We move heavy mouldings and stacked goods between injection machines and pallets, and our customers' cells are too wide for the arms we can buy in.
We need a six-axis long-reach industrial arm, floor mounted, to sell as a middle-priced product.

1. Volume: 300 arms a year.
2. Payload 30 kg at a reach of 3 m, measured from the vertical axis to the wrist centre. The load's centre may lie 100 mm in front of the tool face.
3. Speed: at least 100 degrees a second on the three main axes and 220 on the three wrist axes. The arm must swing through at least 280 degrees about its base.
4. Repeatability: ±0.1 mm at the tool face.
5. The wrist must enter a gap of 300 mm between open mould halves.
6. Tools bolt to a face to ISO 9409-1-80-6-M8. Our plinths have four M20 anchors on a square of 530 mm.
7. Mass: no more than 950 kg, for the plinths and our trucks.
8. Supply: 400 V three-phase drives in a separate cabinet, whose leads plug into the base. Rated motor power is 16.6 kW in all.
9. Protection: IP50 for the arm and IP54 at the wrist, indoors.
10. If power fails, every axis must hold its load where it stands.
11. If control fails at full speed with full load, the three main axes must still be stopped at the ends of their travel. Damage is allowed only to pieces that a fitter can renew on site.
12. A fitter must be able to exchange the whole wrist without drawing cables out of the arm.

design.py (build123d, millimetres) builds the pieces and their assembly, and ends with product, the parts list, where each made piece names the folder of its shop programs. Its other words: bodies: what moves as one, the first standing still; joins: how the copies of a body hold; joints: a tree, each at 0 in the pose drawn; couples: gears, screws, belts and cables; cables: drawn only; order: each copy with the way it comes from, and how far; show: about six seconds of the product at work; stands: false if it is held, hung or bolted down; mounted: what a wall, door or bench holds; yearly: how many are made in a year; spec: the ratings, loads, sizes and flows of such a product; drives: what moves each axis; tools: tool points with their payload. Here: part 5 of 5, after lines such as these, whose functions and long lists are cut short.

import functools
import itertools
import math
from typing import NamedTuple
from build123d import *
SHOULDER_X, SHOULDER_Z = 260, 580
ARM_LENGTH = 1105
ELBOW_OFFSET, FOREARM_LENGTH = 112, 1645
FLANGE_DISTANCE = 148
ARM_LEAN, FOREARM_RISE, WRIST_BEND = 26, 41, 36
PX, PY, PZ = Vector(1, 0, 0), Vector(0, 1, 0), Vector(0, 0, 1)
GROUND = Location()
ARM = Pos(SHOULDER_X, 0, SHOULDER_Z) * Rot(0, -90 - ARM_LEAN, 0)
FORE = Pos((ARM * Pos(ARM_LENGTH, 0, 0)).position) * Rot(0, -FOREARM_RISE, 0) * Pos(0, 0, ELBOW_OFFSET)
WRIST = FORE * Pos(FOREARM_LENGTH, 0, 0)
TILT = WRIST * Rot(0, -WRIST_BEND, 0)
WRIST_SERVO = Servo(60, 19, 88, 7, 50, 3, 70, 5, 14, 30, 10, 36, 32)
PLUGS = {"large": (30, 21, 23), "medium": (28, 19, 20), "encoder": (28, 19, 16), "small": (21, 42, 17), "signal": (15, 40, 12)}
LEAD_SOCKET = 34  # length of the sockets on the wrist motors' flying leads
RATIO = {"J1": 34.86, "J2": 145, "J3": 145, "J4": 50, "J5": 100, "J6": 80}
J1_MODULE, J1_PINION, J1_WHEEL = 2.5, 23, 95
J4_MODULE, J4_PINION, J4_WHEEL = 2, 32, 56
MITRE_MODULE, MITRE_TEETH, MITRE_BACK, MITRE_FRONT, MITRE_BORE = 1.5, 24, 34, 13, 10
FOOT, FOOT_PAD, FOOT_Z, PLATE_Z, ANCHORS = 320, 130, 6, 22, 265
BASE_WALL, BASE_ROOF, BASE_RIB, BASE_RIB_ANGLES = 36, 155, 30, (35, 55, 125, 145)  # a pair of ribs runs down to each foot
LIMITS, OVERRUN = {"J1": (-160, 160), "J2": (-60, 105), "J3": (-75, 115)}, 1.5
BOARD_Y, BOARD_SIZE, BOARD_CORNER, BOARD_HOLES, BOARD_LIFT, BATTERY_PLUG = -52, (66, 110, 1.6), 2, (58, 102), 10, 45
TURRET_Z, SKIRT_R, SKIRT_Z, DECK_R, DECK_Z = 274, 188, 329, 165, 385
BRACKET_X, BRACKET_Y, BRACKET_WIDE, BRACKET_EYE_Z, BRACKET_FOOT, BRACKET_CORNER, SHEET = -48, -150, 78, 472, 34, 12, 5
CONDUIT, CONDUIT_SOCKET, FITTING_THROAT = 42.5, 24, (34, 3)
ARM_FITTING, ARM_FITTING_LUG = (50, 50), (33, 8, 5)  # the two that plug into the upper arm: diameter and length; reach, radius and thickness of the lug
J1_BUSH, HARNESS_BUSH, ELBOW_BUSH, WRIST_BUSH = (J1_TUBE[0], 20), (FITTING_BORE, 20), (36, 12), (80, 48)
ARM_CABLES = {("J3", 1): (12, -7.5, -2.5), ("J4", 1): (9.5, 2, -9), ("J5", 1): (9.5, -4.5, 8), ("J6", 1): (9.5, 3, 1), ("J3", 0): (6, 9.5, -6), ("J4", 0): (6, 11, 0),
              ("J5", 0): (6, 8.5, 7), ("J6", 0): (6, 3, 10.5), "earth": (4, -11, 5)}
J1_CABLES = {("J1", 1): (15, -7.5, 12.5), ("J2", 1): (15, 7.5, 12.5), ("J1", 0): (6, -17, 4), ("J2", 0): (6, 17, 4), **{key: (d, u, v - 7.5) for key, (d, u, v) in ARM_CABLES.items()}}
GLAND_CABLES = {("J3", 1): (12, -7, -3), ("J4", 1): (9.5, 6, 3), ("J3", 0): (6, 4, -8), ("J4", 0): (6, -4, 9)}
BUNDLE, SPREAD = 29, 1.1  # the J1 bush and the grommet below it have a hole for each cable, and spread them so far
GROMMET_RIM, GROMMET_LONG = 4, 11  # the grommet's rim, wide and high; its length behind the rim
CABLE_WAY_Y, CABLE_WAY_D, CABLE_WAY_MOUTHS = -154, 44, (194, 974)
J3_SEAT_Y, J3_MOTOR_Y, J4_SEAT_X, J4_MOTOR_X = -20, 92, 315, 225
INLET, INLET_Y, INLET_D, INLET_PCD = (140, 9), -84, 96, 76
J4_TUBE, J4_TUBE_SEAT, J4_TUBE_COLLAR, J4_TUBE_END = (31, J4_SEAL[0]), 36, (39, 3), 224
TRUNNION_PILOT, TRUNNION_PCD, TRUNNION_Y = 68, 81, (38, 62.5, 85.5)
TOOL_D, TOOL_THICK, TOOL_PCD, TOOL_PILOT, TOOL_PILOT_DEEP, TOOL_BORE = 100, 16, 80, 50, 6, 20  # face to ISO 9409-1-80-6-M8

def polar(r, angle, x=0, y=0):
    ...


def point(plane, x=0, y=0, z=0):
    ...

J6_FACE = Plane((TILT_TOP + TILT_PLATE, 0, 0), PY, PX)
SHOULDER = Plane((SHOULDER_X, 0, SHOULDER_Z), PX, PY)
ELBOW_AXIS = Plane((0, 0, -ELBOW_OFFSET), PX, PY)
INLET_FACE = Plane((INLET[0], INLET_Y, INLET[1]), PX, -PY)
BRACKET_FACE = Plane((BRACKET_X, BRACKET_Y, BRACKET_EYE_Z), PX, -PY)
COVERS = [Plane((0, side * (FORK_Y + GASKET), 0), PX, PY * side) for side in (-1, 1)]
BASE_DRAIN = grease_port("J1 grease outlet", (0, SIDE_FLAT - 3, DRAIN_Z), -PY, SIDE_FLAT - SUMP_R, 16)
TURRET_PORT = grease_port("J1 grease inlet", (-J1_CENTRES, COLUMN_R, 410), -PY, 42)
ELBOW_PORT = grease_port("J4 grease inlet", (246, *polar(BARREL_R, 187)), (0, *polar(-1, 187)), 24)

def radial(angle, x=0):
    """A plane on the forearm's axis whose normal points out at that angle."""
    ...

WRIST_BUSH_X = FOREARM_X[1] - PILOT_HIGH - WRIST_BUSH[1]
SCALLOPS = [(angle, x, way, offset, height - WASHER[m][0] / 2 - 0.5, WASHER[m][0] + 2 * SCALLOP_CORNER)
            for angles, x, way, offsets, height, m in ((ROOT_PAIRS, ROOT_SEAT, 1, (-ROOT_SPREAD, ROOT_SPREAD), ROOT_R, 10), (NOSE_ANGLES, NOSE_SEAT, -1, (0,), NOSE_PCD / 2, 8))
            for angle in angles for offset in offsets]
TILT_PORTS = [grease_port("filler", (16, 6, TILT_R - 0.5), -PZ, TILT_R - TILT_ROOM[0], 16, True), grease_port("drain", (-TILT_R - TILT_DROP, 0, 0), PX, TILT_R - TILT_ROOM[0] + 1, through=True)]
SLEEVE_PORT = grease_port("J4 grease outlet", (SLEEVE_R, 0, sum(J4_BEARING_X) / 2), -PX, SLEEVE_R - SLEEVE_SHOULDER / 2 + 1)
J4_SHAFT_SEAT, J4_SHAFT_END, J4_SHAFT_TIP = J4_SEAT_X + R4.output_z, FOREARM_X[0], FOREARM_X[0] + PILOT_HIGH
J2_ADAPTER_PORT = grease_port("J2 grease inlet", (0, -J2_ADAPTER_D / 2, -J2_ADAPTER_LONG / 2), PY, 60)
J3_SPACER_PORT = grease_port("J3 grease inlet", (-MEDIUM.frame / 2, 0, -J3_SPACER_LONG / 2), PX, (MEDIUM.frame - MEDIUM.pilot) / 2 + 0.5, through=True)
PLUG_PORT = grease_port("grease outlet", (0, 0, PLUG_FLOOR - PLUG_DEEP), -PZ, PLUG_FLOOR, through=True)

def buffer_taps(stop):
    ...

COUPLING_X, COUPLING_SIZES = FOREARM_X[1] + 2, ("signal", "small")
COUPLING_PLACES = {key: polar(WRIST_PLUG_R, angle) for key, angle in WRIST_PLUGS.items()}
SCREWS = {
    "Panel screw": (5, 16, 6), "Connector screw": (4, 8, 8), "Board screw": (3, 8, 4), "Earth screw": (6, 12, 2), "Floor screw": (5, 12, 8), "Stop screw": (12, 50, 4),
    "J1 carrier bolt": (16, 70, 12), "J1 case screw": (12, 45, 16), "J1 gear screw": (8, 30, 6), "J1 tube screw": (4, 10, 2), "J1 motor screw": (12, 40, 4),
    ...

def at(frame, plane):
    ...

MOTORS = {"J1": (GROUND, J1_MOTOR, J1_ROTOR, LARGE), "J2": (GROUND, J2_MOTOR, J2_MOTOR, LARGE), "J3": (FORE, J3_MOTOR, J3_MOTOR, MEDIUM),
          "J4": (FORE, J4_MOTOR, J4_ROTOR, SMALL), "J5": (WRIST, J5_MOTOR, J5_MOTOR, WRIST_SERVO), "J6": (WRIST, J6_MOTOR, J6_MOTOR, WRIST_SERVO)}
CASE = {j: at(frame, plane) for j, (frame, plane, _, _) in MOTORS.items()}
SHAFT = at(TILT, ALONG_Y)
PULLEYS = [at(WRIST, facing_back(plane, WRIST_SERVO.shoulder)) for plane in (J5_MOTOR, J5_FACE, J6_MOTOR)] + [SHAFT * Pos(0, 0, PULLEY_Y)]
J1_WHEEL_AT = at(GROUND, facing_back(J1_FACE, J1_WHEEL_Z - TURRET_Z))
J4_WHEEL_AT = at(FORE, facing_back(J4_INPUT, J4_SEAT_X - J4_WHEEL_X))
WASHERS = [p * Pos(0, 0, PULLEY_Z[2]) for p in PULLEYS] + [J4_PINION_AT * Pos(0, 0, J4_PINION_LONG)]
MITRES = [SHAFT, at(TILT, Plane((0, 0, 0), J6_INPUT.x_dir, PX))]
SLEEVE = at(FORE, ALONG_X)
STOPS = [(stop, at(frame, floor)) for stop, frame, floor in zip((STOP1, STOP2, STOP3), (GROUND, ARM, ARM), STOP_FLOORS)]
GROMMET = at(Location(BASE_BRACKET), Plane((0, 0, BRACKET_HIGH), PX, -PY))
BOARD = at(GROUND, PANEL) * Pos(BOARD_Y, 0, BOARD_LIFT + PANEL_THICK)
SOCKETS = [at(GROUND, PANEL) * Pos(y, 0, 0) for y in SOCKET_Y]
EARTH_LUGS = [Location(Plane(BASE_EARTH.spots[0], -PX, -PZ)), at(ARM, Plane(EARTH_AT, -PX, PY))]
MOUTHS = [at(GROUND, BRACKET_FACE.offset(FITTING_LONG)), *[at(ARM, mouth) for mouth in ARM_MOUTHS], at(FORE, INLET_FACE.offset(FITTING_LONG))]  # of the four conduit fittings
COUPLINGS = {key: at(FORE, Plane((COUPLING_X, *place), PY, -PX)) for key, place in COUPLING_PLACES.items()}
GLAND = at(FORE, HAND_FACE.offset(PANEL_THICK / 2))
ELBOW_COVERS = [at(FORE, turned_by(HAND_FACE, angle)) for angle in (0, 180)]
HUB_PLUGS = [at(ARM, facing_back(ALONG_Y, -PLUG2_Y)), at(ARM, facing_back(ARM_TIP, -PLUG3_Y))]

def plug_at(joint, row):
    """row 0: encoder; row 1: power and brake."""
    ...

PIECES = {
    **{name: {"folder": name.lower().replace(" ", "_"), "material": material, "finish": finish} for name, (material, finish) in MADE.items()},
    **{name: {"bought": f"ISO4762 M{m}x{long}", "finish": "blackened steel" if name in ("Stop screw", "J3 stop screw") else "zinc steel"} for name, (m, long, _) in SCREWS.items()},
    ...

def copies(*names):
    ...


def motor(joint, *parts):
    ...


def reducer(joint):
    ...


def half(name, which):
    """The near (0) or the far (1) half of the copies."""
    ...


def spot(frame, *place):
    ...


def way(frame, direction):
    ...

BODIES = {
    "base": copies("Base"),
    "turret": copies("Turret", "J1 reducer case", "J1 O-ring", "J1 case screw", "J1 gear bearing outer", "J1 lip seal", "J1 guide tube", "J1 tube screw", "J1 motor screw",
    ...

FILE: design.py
def hinge(name, on, moves, frame, axis, limits=None, posed=0):
    """limits are the controller's; posed is the angle at which the joint is drawn."""
    return {"name": name, "type": "hinge", "on": on, "moves": moves, "at": spot(frame, 0, 0, 0), "axis": way(frame, axis), **({"range": [limit - posed for limit in limits]} if limits else {})}


JOINTS = [
    hinge("J1", "base", "turret", Pos(0, 0, TURRET_Z), PZ, LIMITS["J1"]),
    hinge("J2", "turret", "upper arm", ARM, PY, LIMITS["J2"], -ARM_LEAN),
    hinge("J3", "upper arm", "elbow", FORE * Pos(0, 0, -ELBOW_OFFSET), -PY, LIMITS["J3"], FOREARM_RISE - ARM_LEAN),
    hinge("J4", "elbow", "forearm", FORE * Pos(J4_SEAT_X, 0, 0), PX, (-180, 180)),
    hinge("J5", "forearm", "tilt", WRIST, -PY, (-120, 120), WRIST_BEND),
    hinge("J6", "tilt", "flange", at(TILT, J6_FACE), PZ, (-360, 360)),
    hinge("J1 input", "turret", "J1 input", J1_WHEEL_AT, PZ), hinge("J1 rotor", "turret", "J1 rotor", CASE["J1"], PZ),
    hinge("J2 rotor", "turret", "J2 rotor", CASE["J2"], PZ), hinge("J3 rotor", "elbow", "J3 rotor", CASE["J3"], PZ),
    hinge("J4 input", "elbow", "J4 input", J4_WHEEL_AT, -PZ), hinge("J4 rotor", "elbow", "J4 rotor", CASE["J4"], -PZ),
    hinge("J5 input", "forearm", "J5 input", PULLEYS[1], PZ), hinge("J5 rotor", "forearm", "J5 rotor", PULLEYS[0], PZ),
    hinge("J6 input", "tilt", "J6 input", MITRES[1] * Pos(0, 0, MITRE_BACK), PZ), hinge("cross shaft", "tilt", "cross shaft", SHAFT * Pos(0, 0, TRUNNION_Y[1]), PZ),
    hinge("J6 rotor", "forearm", "J6 rotor", PULLEYS[2], PZ),
]
COUPLES = [
    *[{"follows": f"{joint} {shaft}", "drive": joint, "ratio": sense * RATIO[joint], "between": copies(f"{joint} reducer input", f"{joint} reducer output"), "unit": True}
      for joint, shaft, sense in (("J1", "input", 1), ("J2", "rotor", 1), ("J3", "rotor", 1), ("J4", "input", -1), ("J5", "input", -1), ("J6", "input", -1))],
    {"follows": "J1 rotor", "drive": "J1 input", "ratio": -J1_WHEEL / J1_PINION, "between": ["J1 pinion-1", "J1 centre gear-1"]},
    {"follows": "J4 rotor", "drive": "J4 input", "ratio": -J4_WHEEL / J4_PINION, "between": ["J4 pinion-1", "J4 gear-1"]},
    {"follows": "J5 rotor", "drive": "J5 input", "between": ["Pulley-1", "Pulley-2"], "belt": "J5 belt-1"},
    {"follows": "cross shaft", "drive": "J6 input", "ratio": -1, "between": ["Mitre gear-1", "Mitre gear-2"]},
    {"follows": "J6 rotor", "drive": "cross shaft", "between": ["Pulley-3", "Pulley-4"], "belt": "J6 belt-1"},
]
# Rated and peak N m: the lesser of what the motor gives through its gearing and what the reducer bears; degrees a second.
# At these speeds the motors of J1 to J6 run at 2880, 2900, 2900, 3570, 4500 and 4490 rpm. J1, J2 and J3 have buffered hard stops past each limit.
# The rated load has its centre up to 100 from the flange: it then asks 77 N m of J4 and J5, and 1180 of J3.
DRIVES = [{"joint": joint, "by": motor(joint, "stator", "rotor"), "rated": rated, "peak": peak, "speed": speed, "brake": True, **({"with": "J5"} if joint == "J6" else {})}
          for joint, rated, peak, speed in (("J1", 1960, 4900, 120), ("J2", 3720, 9300, 120), ("J3", 1600, 4000, 120), ("J4", 99, 280, 245), ("J5", 87, 204, 270), ("J6", 44, 96, 337))]


# ================================================================ order of assembly
def put(what, frame, direction, travel):
    return {"put": copies(what) if isinstance(what, str) else what, "from": way(frame, Vector(direction)), "travel": travel}


def fasten(name, frame, direction, which=None):
    return put(which or name, frame, direction, SCREWS[name][1] + 2)


def from_scallops(end, scallops):
    """Washers and screws are laid into their scallops, and then run in."""
    return [{"put": [copy], "path": [way(FORE, PX * along * run), way(FORE, radial(angle).z_dir * 40)]}
            for name, run in ((f"{end} washer", 2), (f"{end} screw", SCREWS[f"{end} screw"][1] + 2)) for copy, (angle, _, along, *_) in zip(copies(name), scallops)]


def screw_in(copy, frame, holes):
    """A plug or buffer, into its tapped hole."""
    return put([copy], frame, -holes.way, 12)


def group(name, first, *steps):
    return {"group": name, "steps": [{"put": copies(first) if isinstance(first, str) else first}, *steps]}


def plug_in(joint, *plugs):
    return put(list(plugs), CASE[joint], PX, 6)


def stop_on(number, name, screws):
    stop, place = STOPS[number]
    return [put(name, place, PZ, 75), put(screws, place, PZ, 2 * stop.foot[1]), *[screw_in(f"Stop buffer-{2 * number + k + 1}", place, taps) for k, taps in enumerate(buffer_taps(stop))]]


def pulley_on(number):
    return put([f"Pulley-{number}"], PULLEYS[number - 1], PZ, 25)


def end_on(number):
    return [put([f"End washer-{number}"], WASHERS[number - 1], PZ, 10), fasten("End screw", WASHERS[number - 1], PZ, [f"End screw-{number}"])]


def mitre_on(number):
    frame = MITRES[number - 1]
    return [put([f"Mitre {name}-{number}"], frame, PX if name == "key" else -PZ, 25) for name in ("shim", "key", "gear", "washer", "screw")]


def wrist_motor(joint, side):
    return group(f"{joint} motor", motor(joint), put(half("Motor plate", side), CASE[joint], -PZ, 35), fasten("Wrist motor screw", CASE[joint], PZ, half("Wrist motor screw", side)),
                 pulley_on(1 + 2 * side))


def cover_gasket(side):
    return group(f"J{5 + side} gasket", half("Cover gasket", side), put(half("Cover spacer", side), at(WRIST, COVERS[side]), PZ, 5))


def fitting(number, copy):
    """Its halves close round the bush and the end of the conduit."""
    return group(f"fitting {number}", [copy], put([f"Harness bush-{number}"], MOUTHS[number - 1], PZ, 50))


def arm_fitting_in(number, out):
    """It is laid into a bolt pocket, and pushed along into its bore."""
    return [fitting(number + 1, f"Arm fitting-{number}"), {"put": [f"@fitting {number + 1}"], "path": [way(MOUTHS[number], PZ * out), way(ARM, PY * -95)]},
            fasten("Arm fitting screw", MOUTHS[number], PZ, [f"Arm fitting screw-{number}"])]


def belt_on(side):
    return [put([f"J{5 + side} belt-1"], at(WRIST, COVERS[side]), PZ, 30), *end_on(1 + 2 * side), *end_on(2 + 2 * side)]


def cover_on(side):
    frame = at(WRIST, COVERS[side])
    return [cover_gasket(side), put([f"@J{5 + side} gasket"], frame, PZ, 20), put(half("Wrist cover", side), frame, PZ, 25), fasten("Cover screw", frame, PZ, half("Cover screw", side))]


# The base stands on a trestle that is open below, and is anchored when the arm is whole. Each dowel is pressed into its bare piece, so that no bearing takes that force.
ORDER = [
    {"put": copies("Base")},
    *stop_on(0, "Stop block", half("Stop screw", 0)),
    put("J1 centre tube", GROUND, PZ, 115), put("J1 carrier O-ring", GROUND, PZ, 185), screw_in("Large grease plug-1", GROUND, BASE_DRAIN),
    put(["Earth lug-1"], GROUND, -PZ, 20), fasten("Earth screw", GROUND, -PZ, ["Earth screw-1"]), put("J1 dowel", GROUND, PZ, 20),
    # J1: the turret is built on a bench, and lowered onto the base
    group("J1 reducer", reducer("J1"), put("J1 O-ring", GROUND, PZ, 110), put("J1 centre gear", GROUND, PZ, 65), fasten("J1 gear screw", GROUND, PZ),
          put(copies("J1 gear bearing inner", "J1 gear bearing outer"), GROUND, PZ, 20)),
    group("turret", "Turret", put("Adapter dowel", GROUND, PY, 15), put("J1 lip seal", GROUND, -PZ, 130), put(["@J1 reducer"], GROUND, -PZ, 130), fasten("J1 case screw", GROUND, -PZ)),
    put(["@turret"], GROUND, PZ, 190), fasten("J1 carrier bolt", GROUND, -PZ),
    put(half("Conduit bracket", 0), GROUND, -PZ, 20), fasten("Bracket screw", GROUND, -PZ, half("Bracket screw", 0)),
    put("J1 guide tube", GROUND, PZ, 70), fasten("J1 tube screw", GROUND, PZ), put("J1 motor O-ring", GROUND, PZ, 10),
    group("J1 motor", motor("J1"), put("J1 pinion", GROUND, -PZ, 50), fasten("J1 pinion screw", GROUND, -PZ)),
    put(["@J1 motor"], GROUND, PZ, 155), fasten("J1 motor screw", GROUND, PZ),
    put("Tie plate", GROUND, PX, 10), fasten("Tie plate screw", GROUND, PX),
    put(half("Conduit bracket", 1), GROUND, PZ, 20), fasten("Bracket screw", GROUND, PZ, half("Bracket screw", 1)),
    # J2
    group("J2 reducer", reducer("J2"), put("J2 O-ring", GROUND, PY, 125)),
    put(["@J2 reducer"], GROUND, -PY, 150), fasten("J2 case screw", GROUND, -PY),
    group("J2 adapter", "J2 motor adapter", put("J2 adapter O-ring", GROUND, -PY, 12), put("J2 motor O-ring", GROUND, PY, 10), screw_in("Adapter grease plug-1", CASE["J2"], J2_ADAPTER_PORT)),
    put(["@J2 adapter"], GROUND, PY, 60), fasten("J2 adapter screw", GROUND, PY),
    put(motor("J2"), GROUND, PY, 85), fasten("J2 motor screw", GROUND, PY), fasten("J2 input screw", GROUND, -PY),
    screw_in("Turret grease plug-1", GROUND, TURRET_PORT),
    group("upper arm", "Upper arm", put(copies("J2 dowel", "J3 dowel"), GROUND, PY, 40), put(copies("J2 hub O-ring", "J3 hub O-ring"), GROUND, PY, 40),
          *stop_on(1, "J2 stop block", half("Stop screw", 1)), *stop_on(2, "J3 stop block", copies("J3 stop screw"))),
    put(["@upper arm"], GROUND, -PY, 90), fasten("J2 output bolt", GROUND, -PY), put("J2 hub plug", GROUND, -PY, 20),
    screw_in("Hub grease plug-1", HUB_PLUGS[0], PLUG_PORT),
    # J3 and J4: the elbow is built on a bench
    group("J3 reducer", reducer("J3"), put("J3 O-ring", FORE, PY, 115)),
    group("J4 reducer", reducer("J4"), put(["J4 O-ring-1"], FORE, -PX, 100), put(["J4 O-ring-2"], FORE, PX, 30), put("J4 gear", FORE, -PX, 45), fasten("J4 gear screw", FORE, -PX)),
    group("J3 spacer", "J3 motor spacer", put("J3 spacer O-ring", FORE, -PY, 12), put("J3 motor O-ring", FORE, PY, 10), screw_in("Adapter grease plug-2", CASE["J3"], J3_SPACER_PORT)),
    group("J4 motor", motor("J4"), put("J4 motor O-ring", FORE, PX, 40), put("J4 pinion", FORE, PX, 35), *end_on(5)),
    # The J4 bearings are preloaded on the bench; the sleeve's screws are then reached through the shaft's flange
    group("pinned shaft", "J4 shaft", put("J4 dowel", FORE, -PX, 15)),
    group("J4 cartridge", "J4 sleeve", put(["J4 bearing inner-2", "J4 bearing outer-2"], FORE, PX, 35), put("J4 front seal", FORE, PX, 12), put(["@pinned shaft"], FORE, PX, 115),
          put(["J4 bearing inner-1", "J4 bearing outer-1"], FORE, -PX, 60), put("J4 lock nut", FORE, -PX, 40), put("J4 guide tube", FORE, PX, 265),
          put(copies("J4 output O-ring", "J4 hollow O-ring"), FORE, -PX, 140), screw_in("Elbow grease plug-2", SLEEVE, SLEEVE_PORT)),
    group("elbow", "Elbow", put(["@J3 reducer"], FORE, -PY, 130), fasten("J3 case screw", FORE, -PY), put(["@J3 spacer"], FORE, PY, 45), put(motor("J3"), FORE, PY, 60),
          fasten("J3 motor screw", FORE, PY), fasten("J3 input screw", FORE, -PY), put("J4 lip seal", FORE, PX, 115), put(["@J4 reducer"], FORE, PX, 115),
          put(["@J4 cartridge"], FORE, PX, 140), put("J4 case screw", FORE, PX, 180), put("J4 output screw", FORE, PX, 150),
          put(["@J4 motor"], FORE, -PX, 50), fasten("J4 motor screw", FORE, -PX), screw_in("Elbow grease plug-1", FORE, ELBOW_PORT)),
    put(["@elbow"], FORE, PY, 60), fasten("J3 output bolt", FORE, -PY), put("J3 hub plug", FORE, -PY, 20), screw_in("Hub grease plug-2", HUB_PLUGS[1], PLUG_PORT),
    group("pinned forearm", "Forearm", put(half("Forearm dowel", 0), FORE, -PX, 12), put(half("Forearm dowel", 1), FORE, PX, 12)),
    put(["@pinned forearm"], FORE, PX, 20), *from_scallops("Root", SCALLOPS[:6]),
    # The made-up loom is drawn in from the base, plugs first, and parted by hand in the elbow; the split bushes, conduits and fittings then close round it
    put("Harness grommet", GROMMET, PZ, 15), put("J1 bush", GROUND, PZ, 30), fitting(1, "Turret fitting-1"), put(["@fitting 1"], GROUND, -PY, 20), fasten("Turret fitting screw", GROUND, -PY),
    *arm_fitting_in(1, 110), *arm_fitting_in(2, 95), put(["Earth lug-2"], GROUND, PY, 100), put(["Earth screw-2"], GROUND, PY, 110), put("Core cap", GROUND, PY, 15),
    fitting(4, "Elbow fitting-1"), put(["@fitting 4"], FORE, -PY, 20), fasten("Elbow fitting screw", FORE, -PY),
    group("elbow cover", "Elbow bush", *[put([copy], place, PY, 25) for copy, place in zip(copies("Elbow cover"), ELBOW_COVERS)]),
    put(["@elbow cover"], FORE, PY, 15), fasten("Elbow cover screw", FORE, PY),
    plug_in("J1", "Large plug-1", "Encoder plug-1"), plug_in("J2", "Large plug-2", "Encoder plug-2"), plug_in("J3", "Medium plug-1", "Encoder plug-3"), plug_in("J4", "Small plug-1", "Signal plug-1"),
    # The loom's slack lets its last four plugs out of the forearm; the wrist bush closes round them, and is pushed home
    group("couplings", "Wrist bush", put(copies("Small plug")[1:] + copies("Signal plug")[1:], FORE, PX, 45)), put(["@couplings"], FORE, PX, 55),
    # J5 and J6: the wrist is built on a bench. The shims set the backlash of the mitre pair. The bath's four joints get flange sealant:
    # the tilt housing's with the J5 reducer, the trunnion and the J6 plate, and that plate's with the J6 reducer
    group("cross shaft", "Cross shaft", put(["Shaft bearing inner-1", "Shaft bearing outer-1"], SHAFT, -PZ, 40), put(["Shaft bearing inner-2", "Shaft bearing outer-2"], SHAFT, PZ, 40),
          put("Pulley key", SHAFT, PX, 10)),
    group("trunnion", "Trunnion", put("Cross shaft seal", SHAFT, -PZ, 12), put(["@cross shaft"], SHAFT, PZ, 75), put("Bearing shim", SHAFT, PZ, 30), put("Circlip", SHAFT, PZ, 30), *mitre_on(1)),
    group("J6 reducer", reducer("J6"), put("J6 plate", TILT, -PX, 95), fasten("J6 case screw", TILT, PX), *mitre_on(2)),
    wrist_motor("J5", 0), wrist_motor("J6", 1),
    group("tilt housing", "Tilt housing", put("J5 dowel", WRIST, -PY, 20), screw_in("Wrist grease plug-1", TILT, TILT_PORTS[1])),
    group("pinned flange", "Tool flange", put("J6 dowel", TILT, -PX, 10)),
    group("wrist", "Wrist fork", put(["@tilt housing"], TILT, PX, 190), put(reducer("J5"), WRIST, -PY, 80), fasten("J5 case screw", WRIST, -PY), fasten("J5 output screw", WRIST, PY),
          put(["@trunnion"], WRIST, PY, 110), fasten("Trunnion screw", WRIST, PY), put(copies("J5 bearing inner", "J5 bearing outer"), WRIST, PY, 50),
          put("Bearing retainer", WRIST, PY, 40), fasten("Retainer screw", WRIST, PY),
          put(["@J6 reducer"], TILT, PX, 90), fasten("J6 plate screw", TILT, PX), put(["@pinned flange"], TILT, PX, 15), fasten("J6 output screw", TILT, PX),
          screw_in("Large grease plug-2", TILT, TILT_PORTS[0]),
          put(["@J5 motor"], WRIST, -PY, 160), fasten("Motor plate screw", WRIST, -PY, half("Motor plate screw", 0)), pulley_on(2), *belt_on(0),
          put(["@J6 motor"], WRIST, PY, 160), fasten("Motor plate screw", WRIST, PY, half("Motor plate screw", 1)), pulley_on(4), *belt_on(1)),
    # The wrist hangs 100 off the forearm while its leads are coupled. As it comes home, their slack is drawn back through the open cheeks; the covers go on last
    put(copies("Small socket", "Signal socket"), FORE, PX, 6), put(["@wrist"], FORE, PX, 100), *from_scallops("Wrist", SCALLOPS[6:]), *cover_on(0), *cover_on(1),
    # The connector panel and the floor plate close the base
    group("panel", "Connector panel", put("Standoff", GROUND, -PX, 15), put(copies("Encoder connector", "Power connector"), GROUND, -PX, 20), fasten("Connector screw", GROUND, -PX),
          put("Battery board", GROUND, PX, 10), fasten("Board screw", GROUND, PX)),
    group("panel gasket", "Panel gasket", put("Panel spacer", GROUND, -PX, 5)),
    put(["@panel gasket"], GROUND, -PX, 10), put(["@panel"], GROUND, -PX, 40), fasten("Panel screw", GROUND, -PX),
    # The floor gasket is laid on its plate, and goes up with it
    group("floor plate", "Floor plate", put("Floor gasket", GROUND, PZ, 10), put("Floor spacer", GROUND, PZ, 5)),
    put(["@floor plate"], GROUND, -PZ, 20), fasten("Floor screw", GROUND, -PZ),
]


# ================================================================ harness
def station(body, frame, place, heading, spread=1):
    return body, Vector(spot(frame, *place)), Vector(way(frame, Vector(heading))).normalized(), spread


def lead(*route):
    return [[body, tuple(middle), tuple(heading)] for body, middle, heading, _ in route]


def strand(route, u, v):
    """One cable of a bundle, on or back from the J1 bush: it keeps its place (u, v) in the bundle's section all along the route."""
    side, last, spots = PX, PZ, []
    for body, middle, heading, spread in route:
        side, last = side - (last + heading) * (side.dot(heading) / (1 + last.dot(heading))), heading
        spots.append([body, tuple(middle + (side * u + heading.cross(side) * v) * spread), tuple(heading)])
    return spots


def cable(d, through, finish="black rubber"):
    return {"d": d, "finish": finish, "through": through}


def at_connector(row, k):
    """The k-th of eight groups of contacts on a base connector."""
    return station("base", SOCKETS[row], (16 * (k % 2) - 8, 30 - 20 * (k // 2), 16), PZ)


def at_plug(joint, row):
    s = MOTORS[joint][3]
    body, size = "turret" if joint < "J3" else "elbow" if joint < "J5" else "forearm", COUPLING_SIZES[row] if s is WRIST_SERVO else (s.signal, s.power)[row][3]
    d, high, _ = PLUGS[size]
    return station(body, plug_at(joint, row), *(((0, 0, high), -PZ) if size in COUPLING_SIZES else ((0, d / 2, high / 2), -PY)))


# Behind the connector panel the encoder cables bow to one side and the power cables to the other, each with 100 or more of slack:
# the panel comes out so far, to be wired and to have its cells changed
PANEL_BOWS = [[station("base", GROUND, *p) for p in bow] for bow in (
    (((-235, -7, 109), (1, 0.15, -0.25)), ((-164, 98, 78), (1, 0, -0.9)), ((-133, 46, 58), (0.05, -1, 0.3))),
    (((-257, 5, 82), (-0.3, -1, -0.35)), ((-205, -70, 67), (1, -0.1, -0.05)), ((-144, -34, 63), (0.5, 1, 0.1))))]
# A slack loop in the base leaves 0.9 m between the grommet and the J1 bush, so J1 twists the harness by 178 degrees a metre at most
LOOP_R, LOOP_X, LOOP_Z = 85, 62, 48
THROUGH_J1 = [*[station("base", GROMMET, (0, 0, z), -PZ, SPREAD) for z in (GROMMET_RIM, -GROMMET_LONG)],
              *[station("base", GROUND, (*polar(LOOP_R, a, LOOP_X, LOOP_R), LOOP_Z + rise), (*polar(1, a + 90), 0)) for a, rise in ((-90, 0), (0, 10), (90, 20), (180, 14))],
              station("base", GROUND, (0, 0, BASE_ROOF - 7), PZ), *[station("turret", GROUND, (0, 0, z), PZ, SPREAD) for z in (DECK_Z - J1_BUSH[1], DECK_Z)]]
# From each fitting a corrugated conduit loops through the axis of its joint into the arm, so that the harness twists there and keeps its length
BEND, J3_LOOP_Y = 130, -322
FROM_BRACKET = (Vector(SHOULDER_X - BRACKET_X, 0, SHOULDER_Z - BRACKET_EYE_Z)).normalized()
TO_INLET = Vector(INLET[0], 0, INLET[1] + ELBOW_OFFSET).normalized()


def in_socket(body, mouth, way):
    """A conduit's end, from the floor of its socket out (1), or in to it (-1)."""
    return [station(body, mouth, (0, 0, z), PZ * way) for z in (-CONDUIT_SOCKET, 0)[::way]]


J2_LOOP = [*in_socket("turret", MOUTHS[0], 1), station("turret", GROUND, point(SHOULDER, z=CABLE_WAY_Y - 2 * BEND) - FROM_BRACKET * BEND, FROM_BRACKET),
           station("upper arm", ARM, (0, CABLE_WAY_Y - BEND, 0), PY), station("upper arm", ARM, (BEND, CABLE_WAY_Y, 0), PX), *in_socket("upper arm", MOUTHS[1], -1)]
J3_LOOP = [*in_socket("upper arm", MOUTHS[2], 1), *[station("upper arm", ARM, (ARM_LENGTH, y, 0), -PY) for y in (CABLE_WAY_Y - BEND, J3_LOOP_Y)],
           station("elbow", FORE, point(ELBOW_AXIS, z=J3_LOOP_Y - BEND) + TO_INLET * BEND, TO_INLET), station("elbow", FORE, point(ELBOW_AXIS, z=J3_LOOP_Y) + TO_INLET * 2 * BEND, PY),
           *in_socket("elbow", MOUTHS[3], -1)]
TO_ARM = [station("turret", GROUND, (-14, -62, BRACKET_EYE_Z - 8), (-0.5, -1, 0.35)), station("turret", at(GROUND, BRACKET_FACE), (0, 0, -10), PZ), *J2_LOOP,
          station("upper arm", MOUTHS[1], (0, 0, -ARM_FITTING[1] - 10), -PZ)]
TO_ELBOW = [*TO_ARM, *J3_LOOP, station("elbow", at(FORE, INLET_FACE), (0, 0, -16), -PZ)]
# In the forearm the loom lies in two open turns: they take the twist of J4, and give 100 of slack to bring its plugs out at the wrist
COIL_X, COIL_R, COIL_PITCH = 680, 21, 150
TO_WRIST = [*TO_ELBOW, station("elbow", FORE, (J4_TUBE_END - 8, 0, 0), PX), station("forearm", FORE, (J4_SHAFT_END, 0, 0), PX),
            *[station("forearm", FORE, (COIL_X + COIL_PITCH * a / 360, *polar(COIL_R, a)), (COIL_PITCH / math.tau, *polar(COIL_R, a + 90))) for a in range(0, 721, 90)],
            station("forearm", FORE, (1090, 0, 0), PX)]


def from_base(key, row, k):
    return lead(at_connector(row, k)) + strand((PANEL_BOWS[row] + THROUGH_J1)[::-1], *J1_CABLES[key][1:])[::-1]


def motor_cable(joint, row, *branch):
    """row 0: encoder; row 1: power and brake. branch: its own stations, after it has left the bundle."""
    key = joint, row
    through = from_base(key, row, int(joint[1]) - 1)
    if key in ARM_CABLES:
        through += strand(TO_ELBOW if key in GLAND_CABLES else TO_WRIST, *ARM_CABLES[key][1:])
    if key in GLAND_CABLES:
        through += lead(*[station("elbow", GLAND, (*GLAND_CABLES[key][1:], side * ELBOW_BUSH[1] / 2), PZ) for side in (-1, 1)])
    if key in COUPLINGS:
        through += lead(station("forearm", FORE, (WRIST_BUSH_X - 5, *COUPLING_PLACES[key]), PX))
    return cable(J1_CABLES[key][0], through + lead(*branch, at_plug(joint, row)))


def flying_lead(joint, row, *route):
    """A wrist motor's own lead leaves it along the axis, within the outline of its frame."""
    s = WRIST_SERVO
    outlet = (s.cap / 2 + 5.5, 0, s.length) if row else (0, 0, s.length + s.cap_long)
    return cable((5, 7.5)[row], lead(station("forearm", COUPLINGS[joint, row], (0, 0, -LEAD_SOCKET), -PZ), *[station("forearm", WRIST, *p) for p in route], station("forearm", CASE[joint], outlet, -PZ)))

# Rails, all from the cabinet, where each has its breaker or fuse, through the two base connectors:
#   400 V three-phase from six servo drives (19 kVA in all), on the power connector. Rated / peak current and cores of each motor's cable:
#     J1 and J2: 17 / 40 A, 4 x 4 mm2, and J3: 8.5 / 20 A, 4 x 1.5 mm2, on the nine 40 A contacts. The 180 frame gives 2.06 N m an ampere, so that its
#     back EMF is 361 V at 2900 rpm, and it needs 375 V there under the greatest load. Through gearing of 80%, the peaks of J1, J2 and J3 ask 21, 39 and 20 A;
#     they last under a second, which the 30 A plugs bear. Lifting the stretched arm at full speed asks 8.9 kW of the J2 motor, at 14 A, for as short a time;
#     J4: 2.8 / 8.4 A, J5 and J6: 1.2 / 3.6 A, 4 x 0.75 mm2, on nine of the 10 A contacts; the flying leads of J5 and J6 are 4 x 0.5 mm2
#   24 V, 4 A from the cabinet's brake relays, one output to each brake, on a pair in the same cable: J1 and J2 1 A, J3 0.8 A, J4 0.5 A, J5 and J6 0.3 A.
#     The six pairs take twelve more of the 10 A contacts, and three are spare; earth cores and screens go on the connector's earth bar
#   5 V, 0.15 A from each drive to its encoder, with the serial data pair, on the encoder connector and the motor's screened 6 mm cable
#   3.6 V, 0.3 mA from the battery board, behind its 50 mA fuse, to the encoder connector, and on in each encoder's cable, while the cabinet is off
#   Protective earth from the power connector: 6 mm2 to the lug on the base, 2.5 mm2 to the lug on the upper arm, and a core in each motor's
#     cable, which earths the turret, elbow and wrist through the motors' bare flanges
# The two-channel stop buttons and the enabling switch are on the cabinet and its pendant: they take the torque off all six drives, open the
# line contactor and drop the 24 V, so that every brake closes. Each motor's thermal protector reports through its encoder, and trips
# its drive. The arm itself has no fan and no other sensor.
CABLES = [
    motor_cable("J1", 1, station("turret", GROUND, (-18, 92, 530), (-0.1, 0.65, 1))),
    motor_cable("J1", 0, station("turret", GROUND, (-30, 70, 600), (-0.1, 0.3, 1))),
    motor_cable("J2", 1, station("turret", GROUND, (22, 130, 555), (0.3, 1, 0.6)), station("turret", GROUND, (135, 310, 635), (0.4, 0.6, 0.9))),
    motor_cable("J2", 0, station("turret", GROUND, (36, 150, 535), (0.3, 1, 0.4)), station("turret", GROUND, (152, 435, 605), (0.2, 0.8, 0.9))),
    motor_cable("J3", 1, station("elbow", FORE, (146, 150, -42), (-0.45, 1, 0))),
    motor_cable("J3", 0, station("elbow", FORE, (160, 170, -52), (-0.4, 1, 0)), station("elbow", FORE, (104, 262, -62), (-0.6, 0.8, -0.4))),
    motor_cable("J4", 1, station("elbow", FORE, (178, 178, -44), PY), station("elbow", FORE, (151.5, 226, -10.5), (-0.62, 0, 0.78))),
    motor_cable("J4", 0, station("elbow", FORE, (160, 166, -66), PY), station("elbow", FORE, (125, 214, -21.5), (-0.62, 0, 0.78))),
    *[motor_cable(joint, row) for joint in ("J5", "J6") for row in (1, 0)],
    # Each flying lead lies in a loop of over 100 of slack, those of J5 above the motors and those of J6 below them
    flying_lead("J5", 1, ((-206, -65, 19), (1, -0.1, 0.35)), ((-180, -51, 41), (0.3, 1, 0.9)), ((-215, 44, 46), (0.5, 1, -0.35)), ((-188, 59, 31), (1, -0.1, -0.35))),
    flying_lead("J5", 0, ((-241, 3, 32), (1, -0.55, 0.3)), ((-204, -37, 34), (1, -0.25, 0)), ((-170, -16, 37), (0.15, 1, 0.05)), ((-196, 34, 37), (-0.05, 1, -0.4)), ((-165, 65, 6), (1, -0.45, -0.6))),
    flying_lead("J6", 1, ((-203, 16, -57), (1, -0.15, -0.2)), ((-168, -32, -50), (-0.2, -1, 0.4)), ((-230, -55, -17), (-1, 0.8, 0.6))),
    flying_lead("J6", 0, ((-235, 17, -34), (1, 0, -0.2)), ((-181, -1, -36), (0.35, -1, 0)), ((-179, -51, -31), (-0.7, -1, 0.4)), ((-205, -67, -13), (-1, 0.35, 0.95))),
    cable(CONDUIT, lead(*J2_LOOP), "black plastic"), cable(CONDUIT, lead(*J3_LOOP), "black plastic"),
    cable(3, lead(station("base", BOARD, (0, -BATTERY_PLUG, 10), PZ), station("base", BOARD, (27, -37, 36), PX), station("base", SOCKETS[0], (-8, -30, 16), -PZ))),
    cable(5, lead(at_connector(1, 7), station("base", GROUND, (-215, 74, 44), (1, 0.3, -0.3)), station("base", GROUND, (-120, 150, 40), (1, 0.3, 0.4)),
                  station("base", GROUND, (-65, 95, 120), (0.4, -0.8, 1)), station("base", EARTH_LUGS[0], (24, 0, 3.5), -PX)), "#b5c41e rubber"),
    cable(ARM_CABLES["earth"][0], from_base("earth", 1, 6) + strand(TO_ARM, *ARM_CABLES["earth"][1:]) + lead(station("upper arm", EARTH_LUGS[1], (24, 0, 3.5), -PX))),
]

product = {
    "name": "Six-axis long-reach industrial arm",
    "yearly": 300,
    "pieces": PIECES,
    "bodies": BODIES,
    "joins": [[a, b, "press"] for a, b in [
        ("J2 motor adapter-1", "Turret-1"), ("J3 motor spacer-1", "Elbow-1"),
        ("J2 hub plug-1", "Upper arm-1"), ("J3 hub plug-1", "Upper arm-1"), ("Harness grommet-1", "Conduit bracket-1"), ("J1 lip seal-1", "Turret-1"), ("J4 lip seal-1", "Elbow-1"),
        ("Cross shaft seal-1", "Trunnion-1"), ("Adapter dowel-1", "Turret-1"), ("J1 gear bearing inner-1", "J1 reducer input-1"), ("J5 bearing inner-1", "Trunnion-1"),
        ("J4 bearing inner-2", "J4 shaft-1"), *[(name, "J4 sleeve-1") for name in copies("J4 bearing outer", "J4 front seal")], ("J4 guide tube-1", "J4 shaft-1"), ("J1 centre tube-1", "Base-1"),
        *[(name, "Upper arm-1") for name in copies("Core cap")], *[(name, "Wrist bush-1") for name in copies("Small plug")[1:] + copies("Signal plug")[1:]],
        ("J1 bush-1", "J1 guide tube-1"), ("Wrist bush-1", "Forearm-1"),
        *zip(copies("Harness bush"), copies("Turret fitting", "Arm fitting", "Elbow fitting")), *[(name, "Panel gasket-1") for name in copies("Panel spacer")], *[(name, "Floor gasket-1") for name in copies("Floor spacer")],
        *[(name, f"Cover gasket-{side + 1}") for side in (0, 1) for name in half("Cover spacer", side)],
        ("Shaft bearing inner-1", "Cross shaft-1"), ("Shaft bearing inner-2", "Cross shaft-1"), *[(name, "Connector panel-1") for name in copies("Standoff")],
        *zip(copies(*[f"J{k} dowel" for k in range(1, 7)]), copies("Base", "Upper arm", "Upper arm", "J4 shaft", "Tilt housing", "Tool flange")),
        *[(name, "Forearm-1") for name in copies("Forearm dowel")]]] + [["Elbow bush-1", name, "clamp"] for name in copies("Elbow cover")],
    "joints": JOINTS,
    "couples": COUPLES,
    "drives": DRIVES,
    "tools": [{"on": "Tool flange-1", "at": spot(TILT, FLANGE_DISTANCE, 0, 0), "payload_kg": 30}],
    "cables": CABLES,
    "order": ORDER,
    "show": [{"move": {"J1": 40, "J2": 58, "J3": -10, "J5": -99}, "seconds": 1.1},
             {"move": {"J2": 32, "J3": 18, "J5": -153, "J6": 90}, "seconds": 0.7},
             {"move": {"J1": -125, "J4": 90, "J5": -100, "J6": -180}, "seconds": 2.1},
             {"move": {"J2": 38, "J3": -40, "J4": 0, "J5": -89}, "seconds": 0.9},
             {"move": {"J1": 0, "J2": 0, "J3": 0, "J5": 0, "J6": 0}, "seconds": 1.6}],
    "stands": False,
    "mounted": ["Base-1"],
    "spec": {"grams": 830000, "volts": 400, "watts": 16600, "ip": 50, "mates": [["Tool flange-1", f"PCD {TOOL_PCD}"], ["Base-1", f"holes {2 * ANCHORS}"]]},
}
